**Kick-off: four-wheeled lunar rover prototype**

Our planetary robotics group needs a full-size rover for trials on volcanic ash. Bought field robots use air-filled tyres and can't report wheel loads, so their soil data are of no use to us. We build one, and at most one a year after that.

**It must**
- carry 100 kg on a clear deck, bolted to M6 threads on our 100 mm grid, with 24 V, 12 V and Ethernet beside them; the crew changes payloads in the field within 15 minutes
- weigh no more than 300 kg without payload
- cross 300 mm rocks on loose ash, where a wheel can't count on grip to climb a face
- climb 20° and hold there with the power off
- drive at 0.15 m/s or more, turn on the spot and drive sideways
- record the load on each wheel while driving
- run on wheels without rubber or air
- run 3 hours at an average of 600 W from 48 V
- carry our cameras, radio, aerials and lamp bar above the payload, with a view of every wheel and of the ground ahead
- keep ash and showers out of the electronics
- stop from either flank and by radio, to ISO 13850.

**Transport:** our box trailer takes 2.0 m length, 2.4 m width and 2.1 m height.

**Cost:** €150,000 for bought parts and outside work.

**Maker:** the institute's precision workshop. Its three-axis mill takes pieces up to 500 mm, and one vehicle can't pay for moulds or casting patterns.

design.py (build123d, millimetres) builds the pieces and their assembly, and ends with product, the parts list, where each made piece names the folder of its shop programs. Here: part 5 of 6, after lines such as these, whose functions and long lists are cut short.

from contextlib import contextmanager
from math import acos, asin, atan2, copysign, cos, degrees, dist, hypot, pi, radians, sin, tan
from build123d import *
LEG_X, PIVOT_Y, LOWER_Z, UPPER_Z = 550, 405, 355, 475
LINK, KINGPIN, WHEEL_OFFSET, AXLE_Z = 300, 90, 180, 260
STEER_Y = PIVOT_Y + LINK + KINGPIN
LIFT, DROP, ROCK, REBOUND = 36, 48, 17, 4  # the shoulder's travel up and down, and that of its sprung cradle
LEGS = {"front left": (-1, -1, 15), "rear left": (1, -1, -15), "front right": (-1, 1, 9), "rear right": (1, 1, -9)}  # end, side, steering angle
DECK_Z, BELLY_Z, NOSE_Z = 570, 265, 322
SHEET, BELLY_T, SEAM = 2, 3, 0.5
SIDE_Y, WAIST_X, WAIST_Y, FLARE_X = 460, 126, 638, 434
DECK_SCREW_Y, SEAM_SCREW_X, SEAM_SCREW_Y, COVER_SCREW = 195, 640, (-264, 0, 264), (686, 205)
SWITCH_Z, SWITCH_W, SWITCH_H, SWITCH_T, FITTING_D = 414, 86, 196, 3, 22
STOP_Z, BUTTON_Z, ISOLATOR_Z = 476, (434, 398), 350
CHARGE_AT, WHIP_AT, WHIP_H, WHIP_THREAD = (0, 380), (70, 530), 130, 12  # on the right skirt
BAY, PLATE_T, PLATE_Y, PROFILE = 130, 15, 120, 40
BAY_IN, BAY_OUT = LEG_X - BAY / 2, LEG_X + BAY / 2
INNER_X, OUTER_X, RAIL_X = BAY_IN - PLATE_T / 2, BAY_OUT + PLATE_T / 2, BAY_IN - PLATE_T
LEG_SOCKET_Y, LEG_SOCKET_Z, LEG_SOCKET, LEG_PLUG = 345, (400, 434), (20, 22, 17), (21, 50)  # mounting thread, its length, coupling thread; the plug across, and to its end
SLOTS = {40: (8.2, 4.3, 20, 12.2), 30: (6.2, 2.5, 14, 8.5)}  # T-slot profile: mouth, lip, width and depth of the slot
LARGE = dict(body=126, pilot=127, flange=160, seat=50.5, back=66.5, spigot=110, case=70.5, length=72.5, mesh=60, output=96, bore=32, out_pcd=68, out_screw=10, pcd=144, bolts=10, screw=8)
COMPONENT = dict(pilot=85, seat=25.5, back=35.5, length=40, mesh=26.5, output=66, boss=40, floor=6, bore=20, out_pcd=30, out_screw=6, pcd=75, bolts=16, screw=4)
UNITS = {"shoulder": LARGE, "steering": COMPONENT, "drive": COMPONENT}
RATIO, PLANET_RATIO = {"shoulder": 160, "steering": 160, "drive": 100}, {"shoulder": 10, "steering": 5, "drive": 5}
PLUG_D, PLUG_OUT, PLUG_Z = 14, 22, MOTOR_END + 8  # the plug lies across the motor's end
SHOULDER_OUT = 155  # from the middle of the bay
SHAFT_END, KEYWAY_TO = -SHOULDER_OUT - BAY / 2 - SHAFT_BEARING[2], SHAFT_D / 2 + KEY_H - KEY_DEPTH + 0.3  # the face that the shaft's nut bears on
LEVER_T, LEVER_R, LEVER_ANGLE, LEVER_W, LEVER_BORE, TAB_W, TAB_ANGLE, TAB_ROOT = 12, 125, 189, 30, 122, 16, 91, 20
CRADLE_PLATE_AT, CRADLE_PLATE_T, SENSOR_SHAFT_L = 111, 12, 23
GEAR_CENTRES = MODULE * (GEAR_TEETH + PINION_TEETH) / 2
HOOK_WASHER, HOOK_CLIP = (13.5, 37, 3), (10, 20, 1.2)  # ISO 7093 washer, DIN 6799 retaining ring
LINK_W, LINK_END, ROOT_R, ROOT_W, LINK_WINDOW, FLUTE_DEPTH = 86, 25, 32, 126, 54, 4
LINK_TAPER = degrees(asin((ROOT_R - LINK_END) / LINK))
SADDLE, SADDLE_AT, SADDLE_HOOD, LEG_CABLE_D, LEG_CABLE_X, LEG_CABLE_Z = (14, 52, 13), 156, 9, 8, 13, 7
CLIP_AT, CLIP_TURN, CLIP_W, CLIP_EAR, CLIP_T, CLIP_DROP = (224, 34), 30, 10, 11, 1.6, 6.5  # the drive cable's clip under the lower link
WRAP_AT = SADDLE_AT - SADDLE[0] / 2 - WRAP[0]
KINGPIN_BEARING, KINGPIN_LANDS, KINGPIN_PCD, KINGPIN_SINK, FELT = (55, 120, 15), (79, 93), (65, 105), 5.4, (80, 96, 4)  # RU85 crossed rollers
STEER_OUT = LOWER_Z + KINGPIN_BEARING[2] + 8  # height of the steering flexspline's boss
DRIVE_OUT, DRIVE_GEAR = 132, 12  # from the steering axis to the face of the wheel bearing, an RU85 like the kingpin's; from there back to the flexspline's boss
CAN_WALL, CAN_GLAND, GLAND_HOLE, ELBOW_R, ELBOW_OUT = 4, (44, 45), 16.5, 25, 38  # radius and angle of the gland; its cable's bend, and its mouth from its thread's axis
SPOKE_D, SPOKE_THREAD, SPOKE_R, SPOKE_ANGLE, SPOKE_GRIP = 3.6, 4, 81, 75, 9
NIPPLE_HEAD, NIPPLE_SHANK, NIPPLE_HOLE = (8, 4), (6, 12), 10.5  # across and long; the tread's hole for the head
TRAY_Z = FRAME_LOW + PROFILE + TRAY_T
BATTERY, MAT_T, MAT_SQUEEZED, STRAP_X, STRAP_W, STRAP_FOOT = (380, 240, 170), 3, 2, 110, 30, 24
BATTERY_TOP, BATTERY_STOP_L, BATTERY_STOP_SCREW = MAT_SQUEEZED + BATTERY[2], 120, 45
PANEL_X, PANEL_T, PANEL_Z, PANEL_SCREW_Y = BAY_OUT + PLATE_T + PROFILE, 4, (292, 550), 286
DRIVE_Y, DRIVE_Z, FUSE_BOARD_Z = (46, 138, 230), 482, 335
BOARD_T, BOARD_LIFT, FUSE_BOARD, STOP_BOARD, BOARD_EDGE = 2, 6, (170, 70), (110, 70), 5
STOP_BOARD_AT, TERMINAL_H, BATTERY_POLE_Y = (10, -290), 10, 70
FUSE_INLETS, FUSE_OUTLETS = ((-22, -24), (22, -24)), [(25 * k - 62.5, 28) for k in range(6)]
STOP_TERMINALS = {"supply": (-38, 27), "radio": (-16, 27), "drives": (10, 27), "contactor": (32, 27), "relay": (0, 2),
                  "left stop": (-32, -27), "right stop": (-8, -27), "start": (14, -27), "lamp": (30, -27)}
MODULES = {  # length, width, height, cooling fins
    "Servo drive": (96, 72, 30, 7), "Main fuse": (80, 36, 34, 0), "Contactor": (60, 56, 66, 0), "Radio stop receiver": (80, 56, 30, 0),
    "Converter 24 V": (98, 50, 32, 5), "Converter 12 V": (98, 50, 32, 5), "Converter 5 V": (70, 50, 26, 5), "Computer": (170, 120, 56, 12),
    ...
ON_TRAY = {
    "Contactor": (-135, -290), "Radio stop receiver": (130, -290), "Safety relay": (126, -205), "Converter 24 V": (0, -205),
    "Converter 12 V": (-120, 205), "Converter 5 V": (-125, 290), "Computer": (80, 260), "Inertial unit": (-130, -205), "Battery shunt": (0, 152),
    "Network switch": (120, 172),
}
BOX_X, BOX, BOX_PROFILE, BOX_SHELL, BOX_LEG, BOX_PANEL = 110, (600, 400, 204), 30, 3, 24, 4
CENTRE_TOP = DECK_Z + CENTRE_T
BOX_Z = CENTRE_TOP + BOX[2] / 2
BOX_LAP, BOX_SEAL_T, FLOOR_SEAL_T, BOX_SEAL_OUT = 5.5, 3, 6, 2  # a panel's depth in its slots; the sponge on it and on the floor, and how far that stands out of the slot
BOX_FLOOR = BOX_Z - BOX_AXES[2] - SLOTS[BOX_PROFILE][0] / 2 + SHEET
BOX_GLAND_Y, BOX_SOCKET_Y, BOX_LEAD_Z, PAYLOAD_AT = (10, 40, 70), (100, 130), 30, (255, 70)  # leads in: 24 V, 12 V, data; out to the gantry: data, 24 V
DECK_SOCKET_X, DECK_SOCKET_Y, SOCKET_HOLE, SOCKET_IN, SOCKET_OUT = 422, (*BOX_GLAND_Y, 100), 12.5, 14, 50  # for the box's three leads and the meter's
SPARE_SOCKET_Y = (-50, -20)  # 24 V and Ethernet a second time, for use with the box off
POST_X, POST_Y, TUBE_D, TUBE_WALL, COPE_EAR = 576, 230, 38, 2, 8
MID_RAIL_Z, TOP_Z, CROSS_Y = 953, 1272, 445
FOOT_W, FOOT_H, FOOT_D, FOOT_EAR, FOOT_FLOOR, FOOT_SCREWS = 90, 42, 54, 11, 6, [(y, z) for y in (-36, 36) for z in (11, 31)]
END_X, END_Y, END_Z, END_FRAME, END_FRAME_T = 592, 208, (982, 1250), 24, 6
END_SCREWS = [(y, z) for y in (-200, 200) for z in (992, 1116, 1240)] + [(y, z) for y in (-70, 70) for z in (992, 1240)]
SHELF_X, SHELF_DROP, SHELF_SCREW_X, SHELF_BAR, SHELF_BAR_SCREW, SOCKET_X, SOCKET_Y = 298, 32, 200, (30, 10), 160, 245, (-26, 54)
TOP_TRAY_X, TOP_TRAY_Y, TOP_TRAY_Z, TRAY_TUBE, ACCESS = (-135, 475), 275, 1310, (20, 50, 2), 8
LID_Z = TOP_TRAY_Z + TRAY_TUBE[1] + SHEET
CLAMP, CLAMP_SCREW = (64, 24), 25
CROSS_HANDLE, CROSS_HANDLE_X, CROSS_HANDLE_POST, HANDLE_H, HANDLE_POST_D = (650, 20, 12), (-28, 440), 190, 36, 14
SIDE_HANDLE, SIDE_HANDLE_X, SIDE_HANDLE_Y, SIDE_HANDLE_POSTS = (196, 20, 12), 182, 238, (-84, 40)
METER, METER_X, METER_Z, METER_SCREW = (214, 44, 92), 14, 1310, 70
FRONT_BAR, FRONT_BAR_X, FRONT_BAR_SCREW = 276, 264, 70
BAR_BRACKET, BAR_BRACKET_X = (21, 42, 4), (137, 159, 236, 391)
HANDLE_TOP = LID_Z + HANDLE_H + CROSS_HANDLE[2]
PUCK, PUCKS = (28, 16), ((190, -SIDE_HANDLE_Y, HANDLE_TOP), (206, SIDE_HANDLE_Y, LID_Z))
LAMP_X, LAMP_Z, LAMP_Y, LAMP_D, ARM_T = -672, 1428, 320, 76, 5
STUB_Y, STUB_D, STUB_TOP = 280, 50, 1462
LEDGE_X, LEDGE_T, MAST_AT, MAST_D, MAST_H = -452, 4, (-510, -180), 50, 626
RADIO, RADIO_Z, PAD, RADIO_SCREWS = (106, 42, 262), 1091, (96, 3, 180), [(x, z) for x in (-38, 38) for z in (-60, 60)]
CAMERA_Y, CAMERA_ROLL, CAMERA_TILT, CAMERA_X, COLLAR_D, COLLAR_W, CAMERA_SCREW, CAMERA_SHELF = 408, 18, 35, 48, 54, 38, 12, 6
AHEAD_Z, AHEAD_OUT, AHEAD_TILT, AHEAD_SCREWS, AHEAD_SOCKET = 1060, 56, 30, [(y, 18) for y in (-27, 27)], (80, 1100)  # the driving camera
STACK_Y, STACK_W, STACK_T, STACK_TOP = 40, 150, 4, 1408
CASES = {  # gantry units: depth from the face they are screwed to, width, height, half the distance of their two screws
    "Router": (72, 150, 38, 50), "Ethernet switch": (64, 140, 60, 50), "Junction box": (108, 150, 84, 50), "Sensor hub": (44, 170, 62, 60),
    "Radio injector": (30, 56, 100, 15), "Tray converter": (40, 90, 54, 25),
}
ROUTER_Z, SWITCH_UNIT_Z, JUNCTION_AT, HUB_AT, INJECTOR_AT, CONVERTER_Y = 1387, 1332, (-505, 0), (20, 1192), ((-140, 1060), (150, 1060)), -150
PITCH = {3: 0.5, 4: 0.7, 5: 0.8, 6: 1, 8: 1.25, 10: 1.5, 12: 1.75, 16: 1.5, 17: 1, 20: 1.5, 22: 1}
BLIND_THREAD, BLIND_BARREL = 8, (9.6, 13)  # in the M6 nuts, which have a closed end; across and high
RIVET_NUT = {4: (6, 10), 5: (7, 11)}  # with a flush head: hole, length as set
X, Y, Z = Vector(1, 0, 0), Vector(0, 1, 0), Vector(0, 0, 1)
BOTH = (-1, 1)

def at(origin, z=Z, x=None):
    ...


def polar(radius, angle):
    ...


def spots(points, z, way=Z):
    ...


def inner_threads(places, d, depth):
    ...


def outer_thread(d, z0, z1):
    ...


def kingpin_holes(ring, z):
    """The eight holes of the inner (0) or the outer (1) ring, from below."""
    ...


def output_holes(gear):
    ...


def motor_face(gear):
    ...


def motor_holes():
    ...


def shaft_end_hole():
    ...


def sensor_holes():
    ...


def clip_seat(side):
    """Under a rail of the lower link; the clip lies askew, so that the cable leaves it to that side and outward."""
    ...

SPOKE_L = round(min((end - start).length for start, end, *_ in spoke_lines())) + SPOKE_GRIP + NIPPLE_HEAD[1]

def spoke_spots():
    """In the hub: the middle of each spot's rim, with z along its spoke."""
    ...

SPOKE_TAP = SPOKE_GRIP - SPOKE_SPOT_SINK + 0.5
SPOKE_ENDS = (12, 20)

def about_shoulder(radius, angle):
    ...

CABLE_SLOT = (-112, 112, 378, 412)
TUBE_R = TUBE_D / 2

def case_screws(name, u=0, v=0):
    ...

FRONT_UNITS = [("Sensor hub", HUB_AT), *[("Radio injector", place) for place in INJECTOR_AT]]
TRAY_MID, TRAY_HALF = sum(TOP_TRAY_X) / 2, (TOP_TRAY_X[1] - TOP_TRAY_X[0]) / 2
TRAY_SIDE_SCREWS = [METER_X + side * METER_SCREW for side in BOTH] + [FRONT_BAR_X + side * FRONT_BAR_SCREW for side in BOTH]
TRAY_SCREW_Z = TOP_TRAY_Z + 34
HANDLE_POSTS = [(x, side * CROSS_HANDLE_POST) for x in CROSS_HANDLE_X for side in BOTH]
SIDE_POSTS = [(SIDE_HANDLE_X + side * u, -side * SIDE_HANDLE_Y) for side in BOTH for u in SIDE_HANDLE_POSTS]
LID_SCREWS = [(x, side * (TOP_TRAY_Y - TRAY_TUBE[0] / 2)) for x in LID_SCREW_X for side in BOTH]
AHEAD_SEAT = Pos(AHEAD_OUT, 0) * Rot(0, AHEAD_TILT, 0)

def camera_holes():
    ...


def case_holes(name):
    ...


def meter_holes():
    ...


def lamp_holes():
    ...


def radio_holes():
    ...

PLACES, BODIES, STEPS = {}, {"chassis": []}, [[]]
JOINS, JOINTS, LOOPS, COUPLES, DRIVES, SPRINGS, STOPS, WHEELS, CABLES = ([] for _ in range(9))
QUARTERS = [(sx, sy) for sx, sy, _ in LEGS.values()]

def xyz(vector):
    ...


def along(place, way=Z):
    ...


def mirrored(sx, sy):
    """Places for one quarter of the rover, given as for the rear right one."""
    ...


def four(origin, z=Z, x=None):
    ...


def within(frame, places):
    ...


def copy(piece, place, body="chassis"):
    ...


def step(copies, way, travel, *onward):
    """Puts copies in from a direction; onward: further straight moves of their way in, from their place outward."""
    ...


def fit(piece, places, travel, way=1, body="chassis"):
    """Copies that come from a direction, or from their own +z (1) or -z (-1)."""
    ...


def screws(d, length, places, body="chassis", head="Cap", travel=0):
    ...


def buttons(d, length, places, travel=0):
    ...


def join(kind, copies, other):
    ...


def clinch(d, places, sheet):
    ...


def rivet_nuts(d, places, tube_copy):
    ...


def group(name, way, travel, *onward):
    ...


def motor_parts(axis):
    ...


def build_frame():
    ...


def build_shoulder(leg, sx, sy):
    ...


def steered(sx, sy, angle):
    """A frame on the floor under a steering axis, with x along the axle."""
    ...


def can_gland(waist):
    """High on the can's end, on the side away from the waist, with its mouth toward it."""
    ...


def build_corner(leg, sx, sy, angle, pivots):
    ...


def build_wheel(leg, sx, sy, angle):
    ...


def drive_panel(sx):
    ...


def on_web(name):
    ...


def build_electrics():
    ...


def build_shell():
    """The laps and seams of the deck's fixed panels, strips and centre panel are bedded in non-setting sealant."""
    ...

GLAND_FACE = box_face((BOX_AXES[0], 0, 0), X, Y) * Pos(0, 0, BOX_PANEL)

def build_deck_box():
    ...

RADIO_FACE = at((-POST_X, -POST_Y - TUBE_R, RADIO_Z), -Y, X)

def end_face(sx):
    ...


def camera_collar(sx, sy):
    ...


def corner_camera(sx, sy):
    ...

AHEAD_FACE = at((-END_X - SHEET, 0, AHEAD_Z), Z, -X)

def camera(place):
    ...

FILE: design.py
def build_gantry():
    fit("Gantry foot", four((POST_X, POST_Y, DECK_Z), Z, Y), 20)
    screws(10, 25, four((POST_X, POST_Y, DECK_Z + FOOT_FLOOR)))
    with group("gantry frame", Z, 60):  # TIG welded in a jig, then painted
        posts = dict(zip(QUARTERS, fit("Post", four((POST_X, POST_Y, DECK_Z + FOOT_FLOOR), Z, X), 10)))
        mid = dict(zip(BOTH, fit("Mid rail", [at((0, sy * POST_Y, MID_RAIL_Z), X, Y * -sy) for sy in BOTH], 350, Z)))
        upper = fit("Upper rail", [at((0, sy * POST_Y, TOP_Z), X, Z) for sy in BOTH], 40, Z)
        cross = dict(zip(BOTH, fit("Cross tube", [at((sx * POST_X, 0, TOP_Z), Y) for sx in BOTH], 2 * CROSS_Y, Y)))
        for (sx, sy), post in posts.items():
            [gusset] = fit("Gusset", [mirrored(sx, sy)((POST_X - TUBE_R, POST_Y, MID_RAIL_Z - TUBE_R), Z, -X)], 30, Y * sy)
            join("weld", [mid[sy], cross[sx], gusset], post)
            join("weld", [gusset], mid[sy])
        for sx in BOTH:
            [frame] = fit("End frame", [end_face(sx)], 20)
            join("weld", upper, cross[sx])
            join("weld", [posts[sx, sy] for sy in BOTH], frame)
        [ledge] = fit("Ledge", [Pos(0, 0, TOP_Z)], 30)
        join("weld", [*upper, cross[-1]], ledge)
        join("weld", fit("Mast socket", [Pos(-POST_X, STUB_Y, TOP_Z)], 30), cross[-1])
        for sy in BOTH:
            join("weld", fit("Lamp arm", [at((-POST_X, sy * (LAMP_Y + ARM_T / 2), TOP_Z), Z, -X)], 140, Y * sy), cross[-1])
        join("weld", fit("Radio pad", [RADIO_FACE], 10), posts[-1, -1])
        join("weld", fit("Router plate", [at((POST_X + TUBE_R, STACK_Y, 0), X, Y)], 10), cross[1])
    for quarter in QUARTERS:
        cap = mirrored(*quarter)((POST_X, POST_Y, DECK_Z), Z, -Y)
        step([copy("Foot cap", cap)], Z, 20, along(cap, X) * 80)
        screws(6, 20, [cap * at((SEAM + FOOT_EAR, y, z), X) for y, z in FOOT_SCREWS], travel=90)
    for sx, sy in QUARTERS:
        rivet_nuts(5, [mirrored(sx, sy)((SHELF_SCREW_X, POST_Y - TUBE_R, MID_RAIL_Z), Y)], mid[sy])
    join("press", fit("Mast plug", [Pos(-POST_X, STUB_Y, STUB_TOP)], 20), "Mast socket-1")

    def case(name, place, through, length, head="Button"):
        fit(name, [place], 20)
        screws(4, length, within(place, spots(case_screws(name), -through, -Z)), head=head, travel=60)

    case("Junction box", at((*JUNCTION_AT, TOP_Z + LEDGE_T / 2), Z, Y), LEDGE_T, 12)
    with group("front end plate", -X, 60):
        [end] = fit("Front end plate", [end_face(-1)], 10)
        clinch(4, [AHEAD_FACE * at((-SHEET, y, z), -X) for y, z in AHEAD_SCREWS], end)
        with group("driving camera", -X, 20):
            fit("Camera bracket", [AHEAD_FACE], 10)
            camera(AHEAD_FACE * AHEAD_SEAT)
        buttons(4, 12, [AHEAD_FACE * at((CAMERA_SHELF, y, z), X) for y, z in AHEAD_SCREWS])
        fit("Shelf socket", [at((-END_X - SHEET, *AHEAD_SOCKET), -X)], 20)
        fit("Socket nut", [at((-END_X, *AHEAD_SOCKET), X)], 15)
        for name, (y, z) in FRONT_UNITS:
            case(name, at((-END_X, y, z), X, Y), SHEET, 10)
    fit("Rear end plate", [end_face(1)], 10)
    buttons(4, 8, [end_face(sx) * screw for sx in BOTH for screw in spots(END_SCREWS, SHEET)])
    case("Ethernet switch", at((POST_X + TUBE_R, STACK_Y, SWITCH_UNIT_Z), -X, -Y), STACK_T, 12)
    case("Router", at((POST_X + TUBE_R, STACK_Y, ROUTER_Z), -X, -Y), STACK_T, 12)
    fit("Radio", [RADIO_FACE * Pos(0, 0, PAD[1])], 20)
    buttons(4, 10, within(RADIO_FACE, radio_holes()))
    fit("Rod antenna", [Pos(*MAST_AT, TOP_Z + LEDGE_T / 2)], 25)
    fit("Antenna nut", [at((*MAST_AT, TOP_Z - LEDGE_T / 2), -Z)], 20)
    fit("Lamp bar", [Pos(LAMP_X, 0, LAMP_Z)], 90, -X)
    screws(8, 20, [at((LAMP_X, sy * (LAMP_Y + ARM_T), LAMP_Z), Y * sy) for sy in BOTH])
    for sx, sy in QUARTERS:
        collar = camera_collar(sx, sy)
        with group(f"camera {QUARTERS.index((sx, sy)) + 1}", Y * sy, 70):
            join("clamp", fit("Camera clamp" if sx * sy < 0 else "Mirrored camera clamp", [collar], 10), cross[sx])
            camera(corner_camera(sx, sy))
        screws(5, 25, [collar * at((9, 0, -COLLAR_D / 2 - 6), X)])
        fit("Locknut M5", [collar * at((-9, 0, -COLLAR_D / 2 - 6), -X)], 10)
        join("press", fit("Tube plug", [at((sx * POST_X, sy * CROSS_Y, TOP_Z), Y * sy)], 20), cross[sx])

    shelf = Pos(0, 0, MID_RAIL_Z + TUBE_R)
    with group("shelf", Z, 50):
        fit("Shelf", [shelf], 10)
        bar = shelf * Pos(SHELF_X - SHELF_BAR[0] / 2, 0)
        fit("Shelf bar", [bar], 10)
        buttons(5, 10, within(bar, spots([(0, side * SHELF_BAR_SCREW) for side in BOTH], -SHEET, -Z)))
        fit("Shelf socket", within(shelf, spots([(SOCKET_X, y) for y in SOCKET_Y], 0)), 20)
        fit("Socket nut", within(shelf, spots([(SOCKET_X, y) for y in SOCKET_Y], -SHEET, -Z)), 15)
    buttons(5, 12, four((SHELF_SCREW_X, POST_Y - TUBE_R - SHEET, MID_RAIL_Z), -Y))

    clamps = [(x, sy) for x in (TOP_TRAY_X[0] + TRAY_TUBE[0] / 2, TOP_TRAY_X[1] - TRAY_TUBE[0] / 2) for sy in BOTH]
    fit("Rail clamp", [at((x, sy * POST_Y, TOP_Z), Z, Y) for x, sy in clamps], 25)
    with group("top tray", Z, 60):
        with group("tray frame", Z, 10):
            ends = [fit("Tray end", [at((x, 0, TOP_TRAY_Z), Z, Y * sx)], 10, X * sx)[0] for x, sx in zip(TOP_TRAY_X, BOTH)]
            for sy, name in ((-1, "Tray near side"), (1, "Tray far side")):
                [tube_copy] = fit(name, [at((TRAY_MID, sy * TOP_TRAY_Y, TOP_TRAY_Z), Z, X * -sy)], 30, Y * sy)
                join("weld", ends, tube_copy)
                rivet_nuts(4, spots([(x, y) for x, y in LID_SCREWS if y * sy > 0], LID_Z - SHEET, -Z), tube_copy)
        for x, sy in clamps:
            rivet_nuts(5, [Pos(x, sy * POST_Y + side * CLAMP_SCREW, TOP_TRAY_Z) for side in BOTH], ends[x > 0])
        case("Tray converter", at((TOP_TRAY_X[1], CONVERTER_Y, TOP_TRAY_Z + TRAY_TUBE[1] / 2), X, Y), TRAY_TUBE[2], 10, "Cap")
        meter = at((METER_X, -TOP_TRAY_Y, METER_Z), -Y, X)
        step([copy("Charge meter", meter), copy("Meter display", meter)], -Y, 10)
        fit("Front bar", [at((FRONT_BAR_X, -TOP_TRAY_Y - BOX_PROFILE / 2, TRAY_SCREW_Z), X, Y)], 10, -Y)
        for x in TRAY_SIDE_SCREWS[2:]:
            fit("Slot nut 30 M4", [at((x, -TOP_TRAY_Y, TRAY_SCREW_Z), Y, X)], FRONT_BAR, X)
        screws(4, 10, [at((x, TRAY_TUBE[2] - TOP_TRAY_Y, TRAY_SCREW_Z), Y) for x in TRAY_SIDE_SCREWS], travel=40)
        front = [at((x, -TOP_TRAY_Y - BOX_PROFILE, TRAY_SCREW_Z), -Y, X) for x in BAR_BRACKET_X]
        for face in front:
            fit("Slot nut 30 M5", [face], FRONT_BAR, X)
        fit("Bar bracket", front, 35)
        buttons(5, 10, [face * Pos(0, 0, BAR_BRACKET[2]) for face in front])
        with group("tray lid", Z, 20):
            [lid] = fit("Tray lid", [Pos(0, 0, LID_Z)], 10)
            clinch(5, spots(HANDLE_POSTS + SIDE_POSTS, LID_Z - SHEET, -Z), lid)
        buttons(4, 12, spots(LID_SCREWS, LID_Z))
        fit("Handle block", spots(HANDLE_POSTS, LID_Z), 10)
        fit("Handle post", spots(SIDE_POSTS, LID_Z), 10)
        fit("Cross handle", [at((x, 0, LID_Z + HANDLE_H), Z, Y) for x in CROSS_HANDLE_X], 10)
        _, near = fit("Side handle", [at((SIDE_HANDLE_X, -side * SIDE_HANDLE_Y, LID_Z + HANDLE_H), Z, X * side) for side in BOTH], 10)
        screws(5, 55, spots(HANDLE_POSTS + SIDE_POSTS, HANDLE_TOP))
        for puck, seat_copy in zip(PUCKS, (near, lid)):
            join("glue", fit("Satellite antenna", [Pos(puck)], 60, -Y), seat_copy)  # self-adhesive
    fit("Rail clamp", [at((x, sy * POST_Y, TOP_Z), -Z, Y) for x, sy in clamps], 25)
    screws(5, 90, [at((x, sy * POST_Y + side * CLAMP_SCREW, 2 * TOP_Z - TOP_TRAY_Z), -Z) for x, sy in clamps for side in BOTH])


def build():
    build_frame()
    for leg, (sx, sy, angle) in LEGS.items():
        build_corner(leg, sx, sy, angle, build_shoulder(leg, sx, sy))
    build_electrics()
    build_shell()
    build_deck_box()
    build_gantry()
    for place in four((OUTER_X, DECK_SCREW_Y, DECK_Z), Z, X) + four((*COVER_SCREW, DECK_Z), Z, X):
        step([copy("Thumb screw", place)], Z, 40, along(place, X) * 300)
    for leg, corner in LEGS.items():
        build_wheel(leg, *corner)


# ---------------------------------------------------------------- cables

RED, SHEATH, GREY, BLUE = "red rubber", "black rubber", "grey rubber", "blue rubber"


def cable(d, finish, *route, bend=4):
    """Straight runs between points, rounded to so many diameters where there is room; a body's name holds for the points after it."""
    body, points, bodies = "chassis", [], []
    for item in route:
        if isinstance(item, str):
            body = item
        else:
            points.append(Vector(item))
            bodies.append(body)
    runs = [b - a for a, b in zip(points, points[1:])]
    ways = [run.normalized() for run in runs]
    wanted = [0] + [bend * d * tan(radians(a.get_angle(b) / 2)) for a, b in zip(ways, ways[1:])] + [0]
    room = [min(1, run.length / (a + b + 1e-9)) for run, a, b in zip(runs, wanted, wanted[1:])]
    through = [(bodies[0], points[0], ways[0])]
    for k in range(1, len(runs)):
        cut = wanted[k] * min(room[k - 1], room[k])
        through += [(bodies[k], points[k] - ways[k - 1] * cut, ways[k - 1]), (bodies[k], points[k] + ways[k] * cut, ways[k])]
    through.append((bodies[-1], points[-1], ways[-1]))
    through = [here for here, onward in zip(through, through[1:]) if (onward[1] - here[1]).length > 1] + through[-1:]
    CABLES.append({"d": d, "finish": finish, "through": [[on, xyz(point), xyz(way)] for on, point, way in through]})


def points_in(frame, *points):
    return [(frame * Pos(point)).position for point in points]


def mouth(name, place, end, across):
    length, _, height, _ = MODULES[name]
    return (place * Pos(end * (length / 2 - 9), across, height + 8)).position


def socket(name, end, across=0):
    """The mouth of a socket of a module on the tray."""
    return mouth(name, Pos(*ON_TRAY[name], TRAY_Z), end, across)


def fused(name, end, y, across=0):
    """From a socket of a fuse holder on the web, out toward the middle."""
    start = mouth(name, on_web(name), end, -across)
    return start, Vector(start.X, y, start.Z)


def stop_terminal(name):
    return Vector(*STOP_BOARD_AT, TRAY_Z + BOARD_LIFT + BOARD_T + TERMINAL_H) + STOP_TERMINALS[name]


def rise(point, z):
    return point, Vector(point.X, point.Y, z)


def hop(d, finish, start, end, z, *between):
    """From one socket up to a height, across, and down to another."""
    cable(d, finish, *rise(start, z), *[(*point, z) for point in between], *rise(end, z)[::-1])


def drive_socket(sx, y, end, across=0):
    """The mouth of a servo drive's lower (-1) or upper (1) socket."""
    length, _, height, _ = MODULES["Servo drive"]
    return Vector(sx * (PANEL_X + PANEL_T + height + 8), y + across, DRIVE_Z + end * (length / 2 - 9))


def wire_leg(leg, sx, sy, angle):
    """Both leg cables have a loop in the bay, and pass through wrap and saddle; the steering's dips into the link's window, for the joints' travel.
    The drive's is gripped by the clip under the link and by the can's gland, which both point to the waist: the 280 mm between them stand out as a level loop, which rolls as the wheel steers and stays above the belly."""
    mine = lambda *points: [Vector(x * sx, y * sy, z) for x, y, z in points]
    link = lambda x, *points: mine(*[(x, PIVOT_Y + along_link, LOWER_Z + z) for along_link, z in points])
    lying = lambda *stations: [(u, ROOT_R + LEG_CABLE_Z - u * tan(radians(LINK_TAPER))) for u in stations]
    shoulder, steering, drive = DRIVE_Y
    plug = lambda y, across: drive_socket(sx, sy * y, -1, sy * across)
    out = lambda start, x: (start, Vector(sx * x, start.Y, start.Z))
    (low, high), back, lead = LEG_SOCKET_Z, BAY_OUT + LEG_SOCKET[1], BAY_OUT - LEG_PLUG[1]
    near, far, duct, plug_z = LEG_X + LEG_CABLE_X, LEG_X - LEG_CABLE_X, STEER_Y - 49, STEER_OUT + motor_face(COMPONENT) + PLUG_Z
    for y, x, z in ((steering, 772, high), (drive, 755, low)):
        cable(LEG_CABLE_D, SHEATH, *out(plug(y, 14), x), *mine((x, LEG_SOCKET_Y, z), (back, LEG_SOCKET_Y, z)), bend=3.2)
    cable(LEG_CABLE_D, SHEATH, *mine((lead, LEG_SOCKET_Y, high), (500, LEG_SOCKET_Y, high), (500, 397, 424)),
          f"{leg} lower link", *link(near, (12, 52), *lying(WRAP_AT - 2, 192), (192, -20), (244, -20)),
          f"{leg} carrier", *link(near, (244, 73)), *mine((LEG_X, duct, 430), (LEG_X, duct, plug_z), (LEG_X, STEER_Y - PLUG_OUT, plug_z)), bend=3.2)
    axle, waist = steered(sx, sy, angle) * at((DRIVE_OUT, 0, AXLE_Z), -X, Z), sx * sy
    clip, gland = mirrored(sx, sy)((LEG_X, PIVOT_Y, LOWER_Z), Z, Y) * clip_seat(waist) * Pos(-CLIP_EAR, 0, CLIP_DROP), axle * can_gland(waist)
    motor, end, turn = axle * Rot(0, 0, -waist * CAN_GLAND[1]), DRIVE_GEAR + motor_face(COMPONENT) + PLUG_Z, 122  # the spare length in the can lets the motor be plugged in with the can off
    down, apex = points_in(clip, (0, waist * 33, 0), (0, -waist * 118, 0))
    cable(LEG_CABLE_D, SHEATH, *mine((lead, LEG_SOCKET_Y, low), (492, LEG_SOCKET_Y, low), (492, 395, low)),
          f"{leg} lower link", *link(far, (20, 44), *lying(WRAP_AT - 2, SADDLE_AT + 14)), (down.X, down.Y, LOWER_Z + lying(abs(down.Y) - PIVOT_Y)[0][1]), down, apex,
          f"{leg} knuckle", *points_in(gland, (156 + waist * angle, 0, -18), (80, 0, ELBOW_R - 8), (0, 0, ELBOW_R - 8)),
          *points_in(motor, (CAN_GLAND[0], 0, turn), *[(*polar(48, a), turn) for a in (60, 120, 180)], (-48, 0, end), (-PLUG_OUT, 0, end)), bend=ELBOW_R / LEG_CABLE_D)
    plug_x, tunnel = LEG_X - SHOULDER_OUT - motor_face(LARGE) - PLUG_Z, sum(CABLE_SLOT[2:]) / 2
    cable(LEG_CABLE_D, SHEATH, *out(plug(shoulder, 8), 745), *mine((745, shoulder + 8, tunnel - 6), (202, shoulder + 8, tunnel - 6), (202, 270, tunnel + 6), (plug_x, 335, LOWER_Z)),
          f"{leg} cradle", *mine((plug_x, PIVOT_Y - PLUG_OUT, LOWER_Z)), bend=3.2)
    y, z = about_shoulder(GEAR_CENTRES, TAB_ANGLE)
    cable(4, GREY, *out(plug(shoulder, 20), 735), *mine((735, 84, tunnel), (216, 84, tunnel), (216, y, z), (LEG_X - SHOULDER_OUT - CRADLE_PLATE_AT - CRADLE_PLATE_T - 38, y, z)))
    cable(4, GREY, *out(plug(shoulder, 25), 728), *mine((728, 120, 420), (728, PIVOT_Y, LOWER_Z), (BAY_OUT + PLATE_T + 32, PIVOT_Y, LOWER_Z)))


def wire_end(sx):
    """Supply, bus and stop loop of the six drives under one end cover."""
    board_face, tunnel = drive_panel(sx) * Pos(0, FUSE_BOARD_Z, PANEL_T + BOARD_LIFT + BOARD_T + TERMINAL_H), sum(CABLE_SLOT[2:]) / 2
    plus, minus = points_in(board_face, *FUSE_INLETS)
    onward = lambda stud: [(sx * 330, stud.Y, tunnel), (sx * 770, stud.Y, tunnel), (sx * 770, stud.Y, stud.Z), stud]
    z = 456 if sx > 0 else 424
    feed, back = socket("Contactor", -1, 10 * sx), socket("Battery shunt", 1, 7 + 5 * sx)
    cable(8, RED, *rise(feed, z), (sx * 224, feed.Y, z), (sx * 224, plus.Y, z), *onward(plus))
    cable(8, SHEATH, *rise(back, 436), (sx * 224, back.Y, 436), (sx * 224, minus.Y, 436), *onward(minus))
    ys = sorted((side * y for y in DRIVE_Y for side in BOTH), key=lambda y: y * sx)
    for y, outlet in zip(ys, points_in(board_face, *FUSE_OUTLETS)):
        mouth, x = drive_socket(sx, y, -1, -14 if y > 0 else 14), sx * (790 + abs(y) / 8)
        cable(6, RED, outlet, (x, outlet.Y, outlet.Z), (x, mouth.Y, mouth.Z), mouth)
    for y, next_y in zip(sorted(ys), sorted(ys)[1:]):
        start, end = drive_socket(sx, y, 1, 18), drive_socket(sx, next_y, 1, -18)
        cable(5, GREY, start, start + X * 24 * sx, end + X * 24 * sx, end)
    for start, y, lane, z in ((socket("Computer", sx, 30), max(ys), 8, 416), (stop_terminal("drives") + X * 4 * sx, min(ys), -8, 412)):
        end = drive_socket(sx, y, 1, 18 if y > 0 else -18)
        cable(5, GREY, *rise(start, z), (sx * 210, start.Y, z), (sx * 210, lane, z), (sx * 330, lane, tunnel + 8), (sx * 840, lane, tunnel + 8), (sx * 840, end.Y, end.Z), end)


def behind(side, z, x=0):
    """Up to the back of a fitting in the left (-1) or the right (1) skirt."""
    back = WAIST_Y + SWITCH_T * (side < 0) - 44
    return Vector(x, side * (back - 70), z), Vector(x, side * back, z)


def payload_socket(end, y):
    return mouth("Payload computer", Pos(*PAYLOAD_AT, BOX_FLOOR), end, y - PAYLOAD_AT[1])


def deck_socket(y, z):
    """From a height to a deck socket's back, or to its plug."""
    return Vector(DECK_SOCKET_X, y, z), Vector(DECK_SOCKET_X, y, CENTRE_TOP + (SOCKET_OUT if z > CENTRE_TOP else -SOCKET_IN))


def wire_tray():
    pole = lambda side: Vector(30 - BATTERY[0] / 2, side * BATTERY_POLE_Y, TRAY_Z + BATTERY_TOP + 8)
    cable(8, RED, pole(-1) - X * 11, *fused("Main fuse", 1, -BATTERY_POLE_Y)[::-1])
    cable(8, RED, *fused("Main fuse", -1, -45, 5), (-205, -45, 512), (-205, -330, 512), (-120, -470, 400), *behind(-1, ISOLATOR_Z, -4.5))
    cable(8, RED, *rise(socket("Contactor", 1, -12), 440), (4.5, -420, 425), *behind(-1, ISOLATOR_Z, 4.5))
    cable(6, RED, *rise(socket("Contactor", 1, 14), 472), (-222, -230, 472), (-222, -80, 472), *fused("Converter fuse", 1, -80)[::-1])
    cable(4, RED, *fused("Converter fuse", -1, -62), (-200, -62, 446), (-200, -170, 446), *rise(socket("Converter 24 V", 1, -10), 446)[::-1])
    cable(6, RED, *behind(1, CHARGE_AT[1], -4)[::-1], (-205, 330, 474), (-205, -20, 474), *fused("Charge fuse", -1, -20)[::-1])
    cable(6, RED, *fused("Charge fuse", 1, -82), *fused("Main fuse", -1, -82, -5)[::-1], bend=3.2)
    cable(8, SHEATH, pole(1) + Y * 11, pole(1) + Y * 70, *rise(socket("Battery shunt", -1, -8), pole(1).Z)[::-1])
    cable(6, SHEATH, *behind(1, CHARGE_AT[1], 4)[::-1], (4, 400, 460), *rise(socket("Battery shunt", 1, -7), 460)[::-1])
    cable(3, RED, pole(-1) + Y * 11, pole(-1) + Y * 36, (-226, -34, pole(-1).Z), *fused("Monitor fuse", 1, -40)[::-1])
    cable(3, RED, *fused("Monitor fuse", -1, -96), (-198, -96, 404), (-198, 151, 404), *rise(socket("Battery shunt", -1, -1), 404)[::-1])
    hop(4, SHEATH, socket("Battery shunt", 1, -13), socket("Converter 24 V", 1, 10), 488)
    hop(4, GREY, socket("Battery shunt", -1, 12), socket("Computer", -1, -48), 400)
    hop(6, SHEATH, socket("Converter 24 V", 1), socket("Converter 12 V", 1, -8), 502)
    hop(6, SHEATH, socket("Converter 12 V", 1, 8), socket("Converter 5 V", 1), 385)
    hop(5, SHEATH, socket("Converter 24 V", -1, -12), stop_terminal("supply"), 380)
    hop(5, SHEATH, socket("Converter 24 V", -1, -4), socket("Computer", -1, -30), 496)
    hop(4, GREY, socket("Converter 5 V", -1), socket("Inertial unit", -1), 505, (-140, 130), (-140, -130))
    hop(4, GREY, socket("Inertial unit", 1), socket("Computer", -1, -40), 520, (-30, -100))
    hop(6, BLUE, socket("Computer", -1), socket("Network switch", -1, -4), 392)
    hop(4, GREY, socket("Converter 5 V", -1, 8), socket("Network switch", -1, 8), 408, (-50, 250), (-50, 186))
    power_y, data_y = SPARE_SOCKET_Y
    cable(5, SHEATH, *rise(socket("Converter 24 V", -1, 3), 430), (20, -170, 430), (20, -170, 494), (180, power_y, 494), *deck_socket(power_y, 494))
    cable(6, BLUE, *rise(socket("Network switch", 1, 9), 492), (170, data_y, 492), *deck_socket(data_y, 492))
    hop(5, GREY, socket("Radio stop receiver", -1), stop_terminal("radio"), 388, (60, -248))
    hop(8, GREY, socket("Safety relay", -1), stop_terminal("relay"), 400)
    hop(4, GREY, socket("Contactor", 1, 2), stop_terminal("contactor"), 425)
    for name, z in zip(("left stop", "start", "lamp"), (STOP_Z, *BUTTON_Z)):
        cable(4, GREY, *rise(stop_terminal(name), z), *behind(-1, z))
    cable(4, GREY, *rise(stop_terminal("right stop"), 484), (200, -240, 484), (200, 360, 484), *behind(1, STOP_Z))
    cable(5, SHEATH, *rise(socket("Radio stop receiver", 1), 500), (212, -240, 500), (212, 400, 500), (WHIP_AT[0], 540, WHIP_AT[1]), (WHIP_AT[0], WAIST_Y - 14, WHIP_AT[1]))
    feeds = ((6, SHEATH, socket("Converter 24 V", -1, 10), 512), (6, SHEATH, socket("Converter 12 V", -1), 512), (6, BLUE, socket("Network switch", 1, 1), 512), (4, RED, socket("Battery shunt", -1, 4), 524))
    for (d, finish, start, z), y in zip(feeds, DECK_SOCKET_Y):
        cable(d, finish, *rise(start, z), (160, y, z), *deck_socket(y, z))
    for (d, finish, *_), y in zip(feeds, BOX_GLAND_Y):
        z = BOX_Z + BOX_LEAD_Z
        cable(d, finish, *rise(payload_socket(-1, y), z), (DECK_SOCKET_X + 52, y, z), (DECK_SOCKET_X + 52, y, z - 54), *deck_socket(y, z - 54))

def wire_gantry():
    """The two leads from the deck box hang in drip loops, long enough to reach the deck's sockets."""
    (data_y, power_y), lead_z, wall = BOX_SOCKET_Y, BOX_Z + BOX_LEAD_Z, GLAND_FACE.position.X
    post, switch_x, inside = POST_X - TUBE_R - 6, POST_X + TUBE_R - CASES["Ethernet switch"][0], -END_X
    for d, finish, y in ((6, BLUE, data_y), (8, SHEATH, power_y)):
        cable(d, finish, *rise(payload_socket(1, y), lead_z), (wall - SOCKET_IN, y, lead_z))
    cable(6, BLUE, (wall + SOCKET_OUT, data_y, lead_z), (wall + 104, data_y, lead_z), (wall + 114, 0, 600), (POST_X - 6, 26 - POST_Y, 640), (POST_X - 20, 32 - POST_Y, 960),
          (post - 10, 44 - POST_Y, 1230), (500, -60, 1270), (490, -10, SWITCH_UNIT_Z), (switch_x, -10, SWITCH_UNIT_Z), bend=7)
    converter_y = CONVERTER_Y + CASES["Tray converter"][1] / 2
    cable(8, SHEATH, (wall + SOCKET_OUT, power_y, lead_z), (wall + 82, power_y, lead_z), (wall + 90, power_y, 612), (POST_X - 16, POST_Y - 50, 622), (POST_X - 10, POST_Y - 26, 760),
          (POST_X - 16, POST_Y - 32, 1230), (500, 130, 1288), (495, -50, 1288), (495, -60, 1335), (495, converter_y, 1335))
    for finish, x, y, z in ((SHEATH, 505, 10, 1352), (RED, 493, 22, 1346)):
        cable(4, finish, (x, converter_y, z), (x, y, z), (switch_x, y, z))
    cable(4, RED, (511, converter_y, 1340), (511, -70, 1340), (488, -30, 1372), (488, 0, ROUTER_Z), (POST_X + TUBE_R - CASES["Router"][0], 0, ROUTER_Z))
    for (x, y, z), lane in zip(PUCKS, (30, 50)):
        cable(3, SHEATH, (x, y - copysign(PUCK[0] / 2, y), z + 5), (x, y * 0.8, z + 5), (x + 40, y * 0.6, LID_Z + 3), (400, lane, LID_Z + 3), (480, lane, ROUTER_Z - 8), (POST_X + TUBE_R - CASES["Router"][0], lane, ROUTER_Z - 8))
    cable(4, BLUE, (switch_x, 90, SWITCH_UNIT_Z), (495, 90, SWITCH_UNIT_Z), (495, 90, ROUTER_Z), (POST_X + TUBE_R - CASES["Router"][0], 90, ROUTER_Z))
    face, side = -TOP_TRAY_Y - METER[1] / 2, METER[0] / 2
    for finish, z, droop in ((RED, 1312, 1282), (SHEATH, 1296, 1296)):
        cable(4, finish, (METER_X + side, face, z), (METER_X + side + 34, face - 6, z), (230, face - 14, droop), (400, face - 16, droop + 24), (505, face, z + 10), (505, -250, z + 22),
              (505, CONVERTER_Y - CASES["Tray converter"][1] / 2, z + 22), bend=12)
    left = METER_X - side
    cable(4, RED, *deck_socket(DECK_SOCKET_Y[-1], 655)[::-1], (POST_X - 40, POST_Y - 4, 690), (POST_X - 28, POST_Y - 10, 800), (POST_X - 26, POST_Y - 32, 900),
          (POST_X - 28, POST_Y - 32, 1225), (490, 120, 1280), (430, -200, 1301), (left - 10, -200, 1301), (left - 10, face + 10, 1301), (left - 36, face, 1290), (left - 36, face, 1336), (left, face, 1336))
    for y, top in zip(SOCKET_Y, (1105, 1085)):
        cable(6, SHEATH, (SOCKET_X, y, MID_RAIL_Z + TUBE_R + 50), (SOCKET_X, y, top), (370, y + 20, top - 30), (440, y + 50, 975), (535, y + 70, 985), (520, y + 60, 1250),
              (490, y + 20, SWITCH_UNIT_Z - 14), (switch_x, y + 20, SWITCH_UNIT_Z - 14), bend=9)
    junction_x, junction_y, junction_z = JUNCTION_AT[0] + CASES["Junction box"][2] / 2, CASES["Junction box"][1] / 2, TOP_Z + 40
    cable(8, SHEATH, (switch_x + 24, STACK_Y + CASES["Ethernet switch"][1] / 2, SWITCH_UNIT_Z), (switch_x + 24, 188, SWITCH_UNIT_Z), (500, 188, 1292), (-380, 188, 1292), (-400, 40, junction_z),
          (junction_x, 40, junction_z))
    cable(6, SHEATH, (483, converter_y, 1348), (483, -76, 1348), (483, -76, 1292), (440, -170, 1292), (-370, -170, 1292), (-390, -64, junction_z - 18), (junction_x, -64, junction_z - 18))
    cable(6, SHEATH, (JUNCTION_AT[0], junction_y, junction_z + 30), (JUNCTION_AT[0], 170, junction_z + 30), (-590, 200, 1400), (LAMP_X + 70, 150, LAMP_Z), (LAMP_X + LAMP_D / 2, 150, LAMP_Z), bend=6)
    (hub_y, hub_z), hub_x, hub_low = HUB_AT, inside + CASES["Sensor hub"][0], HUB_AT[1] - CASES["Sensor hub"][2] / 2
    cable(6, GREY, (junction_x, -20, junction_z), (-410, -20, junction_z), (-410, hub_y, hub_z), (hub_x, hub_y, hub_z), bend=8)
    for y, z in INJECTOR_AT:
        top, x, lane = z + CASES["Radio injector"][2] / 2, inside + 15, hub_y + (40 if y > 0 else -40)
        cable(4, SHEATH, (x, lane, hub_low), (x, lane, top + 24), (x, y, top + 24), (x, y, top))
    stub, (y, z) = (RADIO_FACE * Pos(38, RADIO[2] / 2 + 18, PAD[1] + RADIO[1] / 2)).position, INJECTOR_AT[0]
    cable(5, SHEATH, *rise(stub, stub.Z + 24), (-485, -275, stub.Z + 10), (-470, -215, 1120), (-480, -130, 1130), (MAST_AT[0], MAST_AT[1] + 20, 1200), (*MAST_AT, 1225), (*MAST_AT, TOP_Z + LEDGE_T / 2 - 18), bend=12)
    cable(5, SHEATH, (RADIO[0] / 2 - POST_X, stub.Y, 1180), (-480, stub.Y, 1180), (-470, -190, 1090), (-500, y, z), (inside + CASES["Radio injector"][0], y, z), bend=12)
    cable(5, GREY, (RADIO[0] / 2 - POST_X, stub.Y, 1205), (-440, stub.Y, 1205), (-415, -190, 1190), (-420, -50, junction_z), (junction_x, -50, junction_z), bend=10)
    for sx, sy in QUARTERS:
        ends = [(-474, sy * 150, 1296), (JUNCTION_AT[0], sy * (junction_y + 40), junction_z - 14), (JUNCTION_AT[0], sy * junction_y, junction_z - 14)] if sx < 0 else [
            (switch_x + 10, sy * 215, 1300), (switch_x + 10, STACK_Y + sy * 110, SWITCH_UNIT_Z - 18), (switch_x + 10, STACK_Y + sy * 70, SWITCH_UNIT_Z - 18)]
        cable(4, SHEATH, *points_in(corner_camera(sx, sy), (-28, 0, 22), (-56, 0, 22)), (sx * (POST_X - (110 if sx < 0 else 44)), sy * 262, 1304), *ends, bend=8)
    y, z = AHEAD_SOCKET
    cable(4, SHEATH, *points_in(AHEAD_FACE * AHEAD_SEAT, (-28, 0, 22), (-46, 0, 22)), (-620, 45, z + 14), (-675, 45, z + 8), (-675, y, z), (-END_X - SHEET - 50, y, z))
    cable(4, SHEATH, (12 - END_X, y, z), (inside + 36, y, z), (inside + 36, y, hub_low))


def wire_up():
    for leg, corner in LEGS.items():
        wire_leg(leg, *corner)
    for sx in BOTH:
        wire_end(sx)
    wire_tray()
    wire_gantry()


# ---------------------------------------------------------------- pieces

BARE, GREEN, SLATE, BLACK, WHITE = "aluminium", "#5fa36c paint", "#2c4450 paint", "black paint", "white paint"
DARK = "#1b1d24 plastic"
MILLED, BENT, EXTRUDED, STAINLESS = "aluminium 6061-T6", "aluminium 5052-H32", "aluminium 6063-T6", "stainless steel 303"
MADE = {
    (EXTRUDED, BARE): ("Top rail", "Low rail", "Cross beam", "Box long edge", "Box short edge", "Box upright", "Box angle", "Front bar", "Shelf bar", "Battery stop"),
    (MILLED, BARE): ("Inner plate", "Outer plate", "Bay wall", "Shoulder adapter", "Cradle", "Spring lever", "Cradle plate", "Deflection gear", "Motor adapter", "Motor tower", "Knuckle",
                     "Gear housing", "Motor can", "Wheel flange", "Hub", "Handle post", "Seam strip", "Tray", "Drive panel", "Bay roof", "Upper link", "Lower link", "Carrier", "Steering adapter",
                     "Spoke seat", "Mirrored spoke seat"),
    ("aluminium 7075-T6", BARE): ("Pillar", "Stop bar"),
    ("alloy steel 42CrMo4", "zinc steel"): ("Shoulder shaft", "Spring pin", "Spring anchor"),
    ("alloy steel 42CrMo4", "blackened steel"): ("Outer pin", "Inner pin", "Pin cap"),
    (STAINLESS, "stainless steel"): ("Shaft spacer", "Bearing sleeve", "Link spacer"),
    ("brass C360", "brass"): ("Deflection pinion",),
    ("spring steel", "#b02a22 paint"): ("Spring",),
    ("stainless steel 304", "stainless steel"): ("Spoke",),
    (BENT, BARE): ("Tread plate", "Rim ring", "Belly plate", "Switch plate", "Cover strip", "Blanking plate", "Battery strap", "Shear web", "Fuse web", "Seam lap", "Wing strip",
                   "Deck strip", "Hatch strip", "Box floor", "Box roof", "Box gable"),
    (BENT, GREEN): ("Right skirt", "Left skirt", "Corner strip", "Front wing", "Rear wing", "Bay deck", "Corner deck", "Hatch", "Centre panel", "Cover wall", "Cover top", "Cover floor"),
    (MILLED, "#3f8553 paint"): ("Gantry foot", "Foot cap"),
    (EXTRUDED, SLATE): ("Post", "Mid rail", "Upper rail", "Cross tube", "Mast socket"),
    (BENT, SLATE): ("Gusset", "End frame", "Front end plate", "Rear end plate", "Lamp arm", "Ledge", "Radio pad", "Router plate"),
    (BENT, WHITE): ("Shelf", "Tray lid"),
    (EXTRUDED, BLACK): ("Tray near side", "Tray far side", "Tray end", "Side handle"),
    (EXTRUDED, WHITE): ("Cross handle",),
    (EXTRUDED, GREEN): ("Skirt lug",),
    ("PA12", DARK): ("Steering cap", "Box corner", "Camera clamp", "Mirrored camera clamp", "Camera bracket", "Rail clamp", "Handle block", "Bar bracket", "Cable saddle"),
    ("PA12", "#55565c plastic"): ("Hub cap",),
    ("ABS", "#10131c plastic"): ("Box side", "Box end", "Box gland end"),
    ("ABS", "#8f9090 plastic"): ("Box top",),
    ("foam", "black rubber"): ("Battery mat", "Hatch seal"),
    ("FR4", "green plastic"): ("Fuse board", "Stop board"),
}


# Every screw, nut and spoke of frame, legs and wheels is set with medium threadlocker. The strain-wave units' friction joints need class 12.9, here in zinc flake.
SCREWS = {"Cap": ("ISO4762 {} 12.9", "zinc steel"), "Countersunk": ("ISO10642 {} 10.9", "blackened steel"), "Button": ("ISO7380 {}", "stainless steel")}


def bought(name, finish, grams, threads=(), material="steel"):
    return {"bought": name, "finish": finish, "material": material, "grams": grams, **({"threads": list(threads)} if threads else {})}


def nut_thread(d, high, pitch=None):
    return [{"male": False, "d": d, "pitch": pitch or PITCH[d], "from": (0, 0, 0), "to": (0, 0, high)}]


def catalogue():
    pieces = {name: {"folder": name.lower().replace(" ", "_"), "material": material, "finish": finish} for (material, finish), names in MADE.items() for name in names}
    for name in PLACES:
        kind, _, size = name.partition(" screw ")
        if size:
            standard, finish = SCREWS[kind]
            pieces[name] = {"bought": standard.format(size), "finish": finish}
    for axis, unit, (case, output, wave) in (("shoulder", "reducer CSG-40-160-2UH-LW", (1850, 1150, 500)), ("steering", "reducer component set CSG-25-160-2A", (170, 80, 170)),
                                             ("drive", "reducer component set CSG-25-100-2A", (170, 80, 170))):
        gear, unit, kind = UNITS[axis], f"strain wave {unit}", axis.capitalize()
        pieces[f"{kind} gear case"] = bought(unit, "steel", case)
        pieces[f"{kind} gear output"] = bought(unit, "#8d949c paint", output, () if gear is COMPONENT else inner_threads(output_holes(gear), gear["out_screw"], 16))
        pieces[f"{kind} wave generator"] = bought(unit, "brass", wave)
        motor = f"brushless motor 48 V 200 W with planetary gearbox {PLANET_RATIO[axis]}:1, power-off brake 0.5 N m and absolute encoder"
        parts = (("steel", 340, inner_threads(motor_holes(), 5, 10)), ("brass", 140, inner_threads(shaft_end_hole(), 4, 11)), ("copper", 430), ("steel", 170), ("blackened steel", 230), (DARK, 50))
        pieces.update({name: bought(motor, *part) for name, part in zip(motor_parts(axis), parts)})
    for name, unit, inner, outer in (("Pivot bearing", "sealed spherical plain bearing GE 20 UK-2RS 20x35x16", 33, 32), ("Neck bearing", "ball bearing with snap ring 6910-2RS NR 50x72x12", 48, 90),
                                     ("Rear bearing", "ball bearing with snap ring 6814-2RS NR 70x90x10", 51, 95), ("Shaft bearing", "BEARING 6005", 28, 52),
                                     *[(name, "sealed crossed roller bearing RU85 55x120x15", 280, 720) for name in ("Kingpin bearing", "Wheel bearing")]):
        pieces[f"{name} inner ring"], pieces[f"{name} outer ring"] = bought(unit, "steel", inner), bought(unit, "steel", outer)
    for name in ("Kingpin bearing", "Wheel bearing"):
        pieces[f"{name} inner ring"]["threads"] = inner_threads(kingpin_holes(0, 0), 5, KINGPIN_BEARING[2])
    for size, d in ((40, 8), (40, 5), (30, 5), (30, 4)):
        pieces[f"Slot nut {size} M{d}"] = bought(f"T-slot nut M{d} for {size} profile", "zinc steel", 9 if size == PROFILE else 3, inner_threads([Pos(0, 0, -SLOTS[size][1] / 2)], d, SLOTS[size][3] - 1.8 - SLOTS[size][1] / 2))
    for name, (unit, finish, grams) in {
        "Servo drive": ("servo drive 48 V 15 A peak with CAN, brake output and two-channel safe torque off", "#30343c plastic", 220), "Main fuse": ("fuse holder with 80 A 58 V fuse", DARK, 120),
        "Contactor": ("contactor 48 V 100 A, 24 V coil, with precharge and mirror contact", "#dad7cd plastic", 450), "Radio stop receiver": ("radio stop receiver 24 V with two safety contacts and an antenna socket", "#d9b21e plastic", 160),
        "Converter 24 V": ("DC converter 48 V to 24 V 360 W, current limited", BARE, 300), "Converter 12 V": ("DC converter 48 V to 12 V 150 W", BARE, 300), "Converter 5 V": ("DC converter 48 V to 5 V 25 W", BARE, 150),
        "Computer": ("real-time computer 24 V 30 W with two CAN ports", "#30343c plastic", 1200), "Inertial unit": ("inertial measurement unit 5 V", "#d2691e plastic", 60),
        "Payload computer": ("payload computer 24 V 60 W with fused, switched outlets", "#30343c plastic", 2200),
        "Converter fuse": ("fuse holder with 15 A 58 V fuse", DARK, 40), "Charge fuse": ("fuse holder with 30 A 58 V fuse", DARK, 40), "Monitor fuse": ("fuse holder with 1 A 58 V fuse", DARK, 40),
        "Safety relay": ("two-channel safety relay 24 V with cross-fault detection, monitored start and three force-guided contacts", "#d9b21e plastic", 190),
        "Battery shunt": ("battery monitor 48 V with 100 A shunt, CAN and display port", "#27457a plastic", 200),
        "Network switch": ("Ethernet switch 5 V, five ports", DARK, 150),
    }.items():
        pieces[name] = bought(unit, finish, grams, material="aluminium")
    for name, (unit, finish, grams) in {
        "Router": ("wireless router 12 V with two antennas", DARK, 350), "Ethernet switch": ("Ethernet switch 12 V, eight ports with power", DARK, 550), "Junction box": ("junction box IP65", "#c9ccc8 plastic", 450),
        "Sensor hub": ("camera hub 12 V", DARK, 400), "Radio injector": ("power injector for Ethernet 12 V", DARK, 130), "Tray converter": ("DC converter 24 V to 12 V 60 W", DARK, 200),
    }.items():
        pieces[name] = bought(unit, finish, grams, inner_threads(case_holes(name), 4, 9), "ABS")
    fitting_thread, sensor, meter = outer_thread(FITTING_D, 0, -16), "absolute rotary encoder 38 mm, 14 bit, 5 V", "display of the battery monitor, 24 V"
    pieces.update({
        "Deflection encoder": bought(sensor, DARK, 90, inner_threads(sensor_holes(), 3, 7), "aluminium"), "Encoder shaft": bought(sensor, "steel", 10),
        "Link encoder": bought("magnetic absolute encoder 5 V in a flanged cap", DARK, 110, material="aluminium"), "Encoder magnet": {"bought": "MAGNET 6x3"},
        "Lip seal": bought("shaft seal 95x125x12 NBR", "black rubber", 85, material="rubber NBR"), "Buffer": bought("polyurethane buffer sleeve 30x46x24, 90 Shore A", "black rubber", 27, material="TPU"),
        "Shoulder seal": bought("shaft seal 38x52x7 NBR", "black rubber", 12, material="rubber NBR"), "Felt ring": bought("felt ring 80x96x4", "grey felt", 3, material="felt"),
        "Link buffer": bought("polyurethane buffer sleeve 20x30x24, 90 Shore A", "black rubber", 11, material="TPU"),
        "Bump pad": bought("polyurethane bump pad 32x70x14, 90 Shore A", "black rubber", 40, material="TPU"),
        "Seam seal": bought("self-adhesive EPDM sponge seal 4 mm, joined to a frame", "black rubber", 10, material="foam"),
        **{f"Box {name} seal": bought(f"self-adhesive EPDM sponge seal {thickness} mm, joined to a frame", "black rubber", grams, material="foam")
           for name, thickness, grams in (("side", BOX_SEAL_T, 5), ("end", BOX_SEAL_T, 3), ("top", BOX_SEAL_T, 6), ("floor", FLOOR_SEAL_T, 12))},
        **{f"{name} sealant": bought("neutral-cure silicone sealant, tooled flush", "#2f5538 rubber", 2, material="silicone") for name in ("Waist", "Flare")},
        "Cable clip": bought("rubber-lined P-clip DIN 3016 for 8 mm", "stainless steel", 5, material="stainless steel 304"),
        "Elbow gland": bought("elbow cable gland M16x1.5 IP68 with strain relief", "chrome", 55, outer_thread(16, 0, -8), "brass"),
        "Gland locknut": bought("locknut M16x1.5 for cable glands", "chrome", 4, nut_thread(16, 3), "brass"),
        "Payload socket": bought("sealed, coded panel socket M12 IP67 with plug, 16 A or Ethernet", "#8a9296 plastic", 30, outer_thread(12, 0, -SOCKET_IN), "brass"),
        "Hook washer": bought("large washer ISO 7093 13.5x37x3", "zinc steel", 22), "Hook clip": {"bought": f"DIN6799 {HOOK_CLIP[0]}"},
        "Cable wrap": bought("split corrugated cable sleeve, oval 44x22", DARK, 18, material="PA6"), "Motor plug": bought("keyed hybrid plug for servo motors", DARK, 15, material="PA6"),
        "Leg socket": bought("keyed hybrid bulkhead socket M17 IP67, 20 A, with lead", "chrome", 45, outer_thread(LEG_SOCKET[0], 0, -LEG_SOCKET[1]) + outer_thread(LEG_SOCKET[2], 3, 15), "zinc"),
        "Leg plug": bought("keyed hybrid plug M17 IP67, 20 A", "chrome", 50, inner_threads([at((0, 0, 5), -Z)], LEG_SOCKET[2], 10), "zinc"),
        "Socket locknut": bought("locknut M20x1.5 for cable fittings", "chrome", 6, nut_thread(LEG_SOCKET[0], 4), "brass"),
        "Thumb screw": bought("knurled thumb screw M5x10", "blackened steel", 11, outer_thread(5, 0, -10)),
        "Spare socket": bought("sealed, coded panel socket M12 IP67 with cap, 16 A or Ethernet", "#8a9296 plastic", 25, outer_thread(12, 0, -SOCKET_IN), "brass"),
        "Charging socket": bought("sealed charging socket 22 mm, 48 V 30 A, two shrouded poles, with cap", DARK, 50, fitting_thread, "PA6"),
        "Stop antenna": bought("whip antenna 868 MHz on an angled bulkhead base", DARK, 35, outer_thread(WHIP_THREAD, 0, -14), "PVC"),
        "Satellite antenna": bought("self-adhesive satellite navigation antenna", DARK, 20, material="ABS"),
        "Key": bought("parallel key DIN 6885 A 10x8x110", "steel", 67), "Dowel": {"bought": "ISO2338 8x20"}, "Shim": bought("shim DIN 988 20x28x1", "steel", 2.4),  # picked to fill the fork
        "Stop pin": bought("hardened dowel pin ISO 8734 10x30", "steel", 18), "Gear dowel": bought("heavy-duty coiled spring pin ISO 8748 4x16", "steel", 1.2),
        "Edge trim": bought("self-adhesive edge trim for 4 mm sheet", "black rubber", 8, material="rubber EPDM"),
        "Shaft nut": {"bought": "ISO4035 M20x1.5"}, "Antenna nut": {"bought": "ISO4035 M16x1.5"}, "Socket nut": {"bought": "ISO4035 M12"}, "Locknut M5": {"bought": "ISO7040 M5"},
        "Panel nut": bought("panel nut M22x1", DARK, 4, nut_thread(FITTING_D, 4), "PA6"), **{f"Clinch nut M{d}": {"bought": f"CLINCH M{d}"} for d in (3, 4, 5)},
        "Clinch nut M6": bought("blind self-clinching nut M6 with closed end", "stainless steel", 5, inner_threads([at((0, 0, -0.9), -Z)], 6, BLIND_THREAD)),
        **{f"Rivet nut M{d}": bought(f"blind rivet nut M{d} with flush head", "stainless steel", 1.5, nut_thread(d, length)) for d, (_, length) in RIVET_NUT.items()},
        "Spoke nipple": bought("spoke nipple M4 x 16 with flat head and square", "stainless steel", 2.5, inner_threads([Pos(0, 0, NIPPLE_HEAD[1])], SPOKE_THREAD, NIPPLE_HEAD[1] + NIPPLE_SHANK[1])),
        "Board spacer": bought("hexagon spacer M3 x 6, male and female", "brass", 1.3, inner_threads([Pos(0, 0, BOARD_LIFT)], 3, 5) + outer_thread(3, 0, -5), "brass"),
        "Cable gland": {"bought": "GLAND M16", "finish": DARK}, "Lifting eye": bought("lifting eye bolt DIN 580 M12", "zinc steel", 180, outer_thread(12, 0, -20)),
        "Latch": bought("toggle latch with keeper", "stainless steel", 45), "Stop button": bought("emergency stop button 22 mm with guard and two opening contacts", DARK, 70, fitting_thread, "PA6"),
        "Push button": bought("lit push button 22 mm 24 V", "#b9bde8 plastic", 35, fitting_thread, "PA6"), "Isolator": bought("battery isolator switch 48 V 100 A with lever", DARK, 160, fitting_thread, "PA6"),
        "Battery": bought("LiFePO4 battery 48 V 50 Ah with 100 A protection board and thermistor, case 380x240x170", "#27457a plastic", 23000, material="ABS"),
        "Tube plug": bought("tube plug 38", DARK, 8, material="HDPE"), "Mast plug": bought("tube plug 50", "#39464d plastic", 12, material="HDPE"),
        "Shelf socket": bought("panel socket M12 with plug", "#8a9296 plastic", 30, outer_thread(12, 0, -SOCKET_IN), "brass"),
        "Camera": bought("network camera 12 V", DARK, 130, inner_threads(camera_holes(), 4, 8), "aluminium"),
        "Charge meter": bought(meter, DARK, 700, inner_threads(meter_holes(), 4, 12), "ABS"), "Meter display": bought(meter, "#1d2f7a plastic", 15, material="glass"),
        "Lamp bar": bought("LED lamp bar 24 V 100 W", "#23252c paint", 2600, inner_threads(lamp_holes(), 8, 16), "aluminium"),
        "Radio": bought("outdoor radio access point with flat antenna", "white plastic", 620, inner_threads(radio_holes(), 4, 9), "ASA"),
        "Rod antenna": bought("omnidirectional rod antenna", "white plastic", 650, outer_thread(16, 0, -18), "PVC"),
    })
    pieces["Shoulder shaft"]["threads"] = outer_thread(20, SHAFT_END - 2, SHAFT_END - 12)
    pieces["Spoke"]["threads"] = outer_thread(SPOKE_THREAD, 0, SPOKE_ENDS[0]) + outer_thread(SPOKE_THREAD, SPOKE_L - SPOKE_ENDS[1], SPOKE_L)
    pieces["Hub"]["threads"] = inner_threads(spoke_spots(), SPOKE_THREAD, SPOKE_TAP)
    return pieces


def placed(name, piece):
    return [place * piece for place in PLACES[name]]


def pose(axis, *values):
    return {f"{leg} {axis}": value for leg, value in zip(LEGS, values)}


def stepping(lifted):
    sunk = [8 * (sx * sy != LEGS[lifted][0] * LEGS[lifted][1]) for sx, sy in QUARTERS]
    return pose("spring", *sunk) | pose("shoulder", *[-angle for angle in sunk]) | {f"{lifted} spring": -REBOUND, f"{lifted} shoulder": LIFT}


if __name__ == "__main__":
    build()
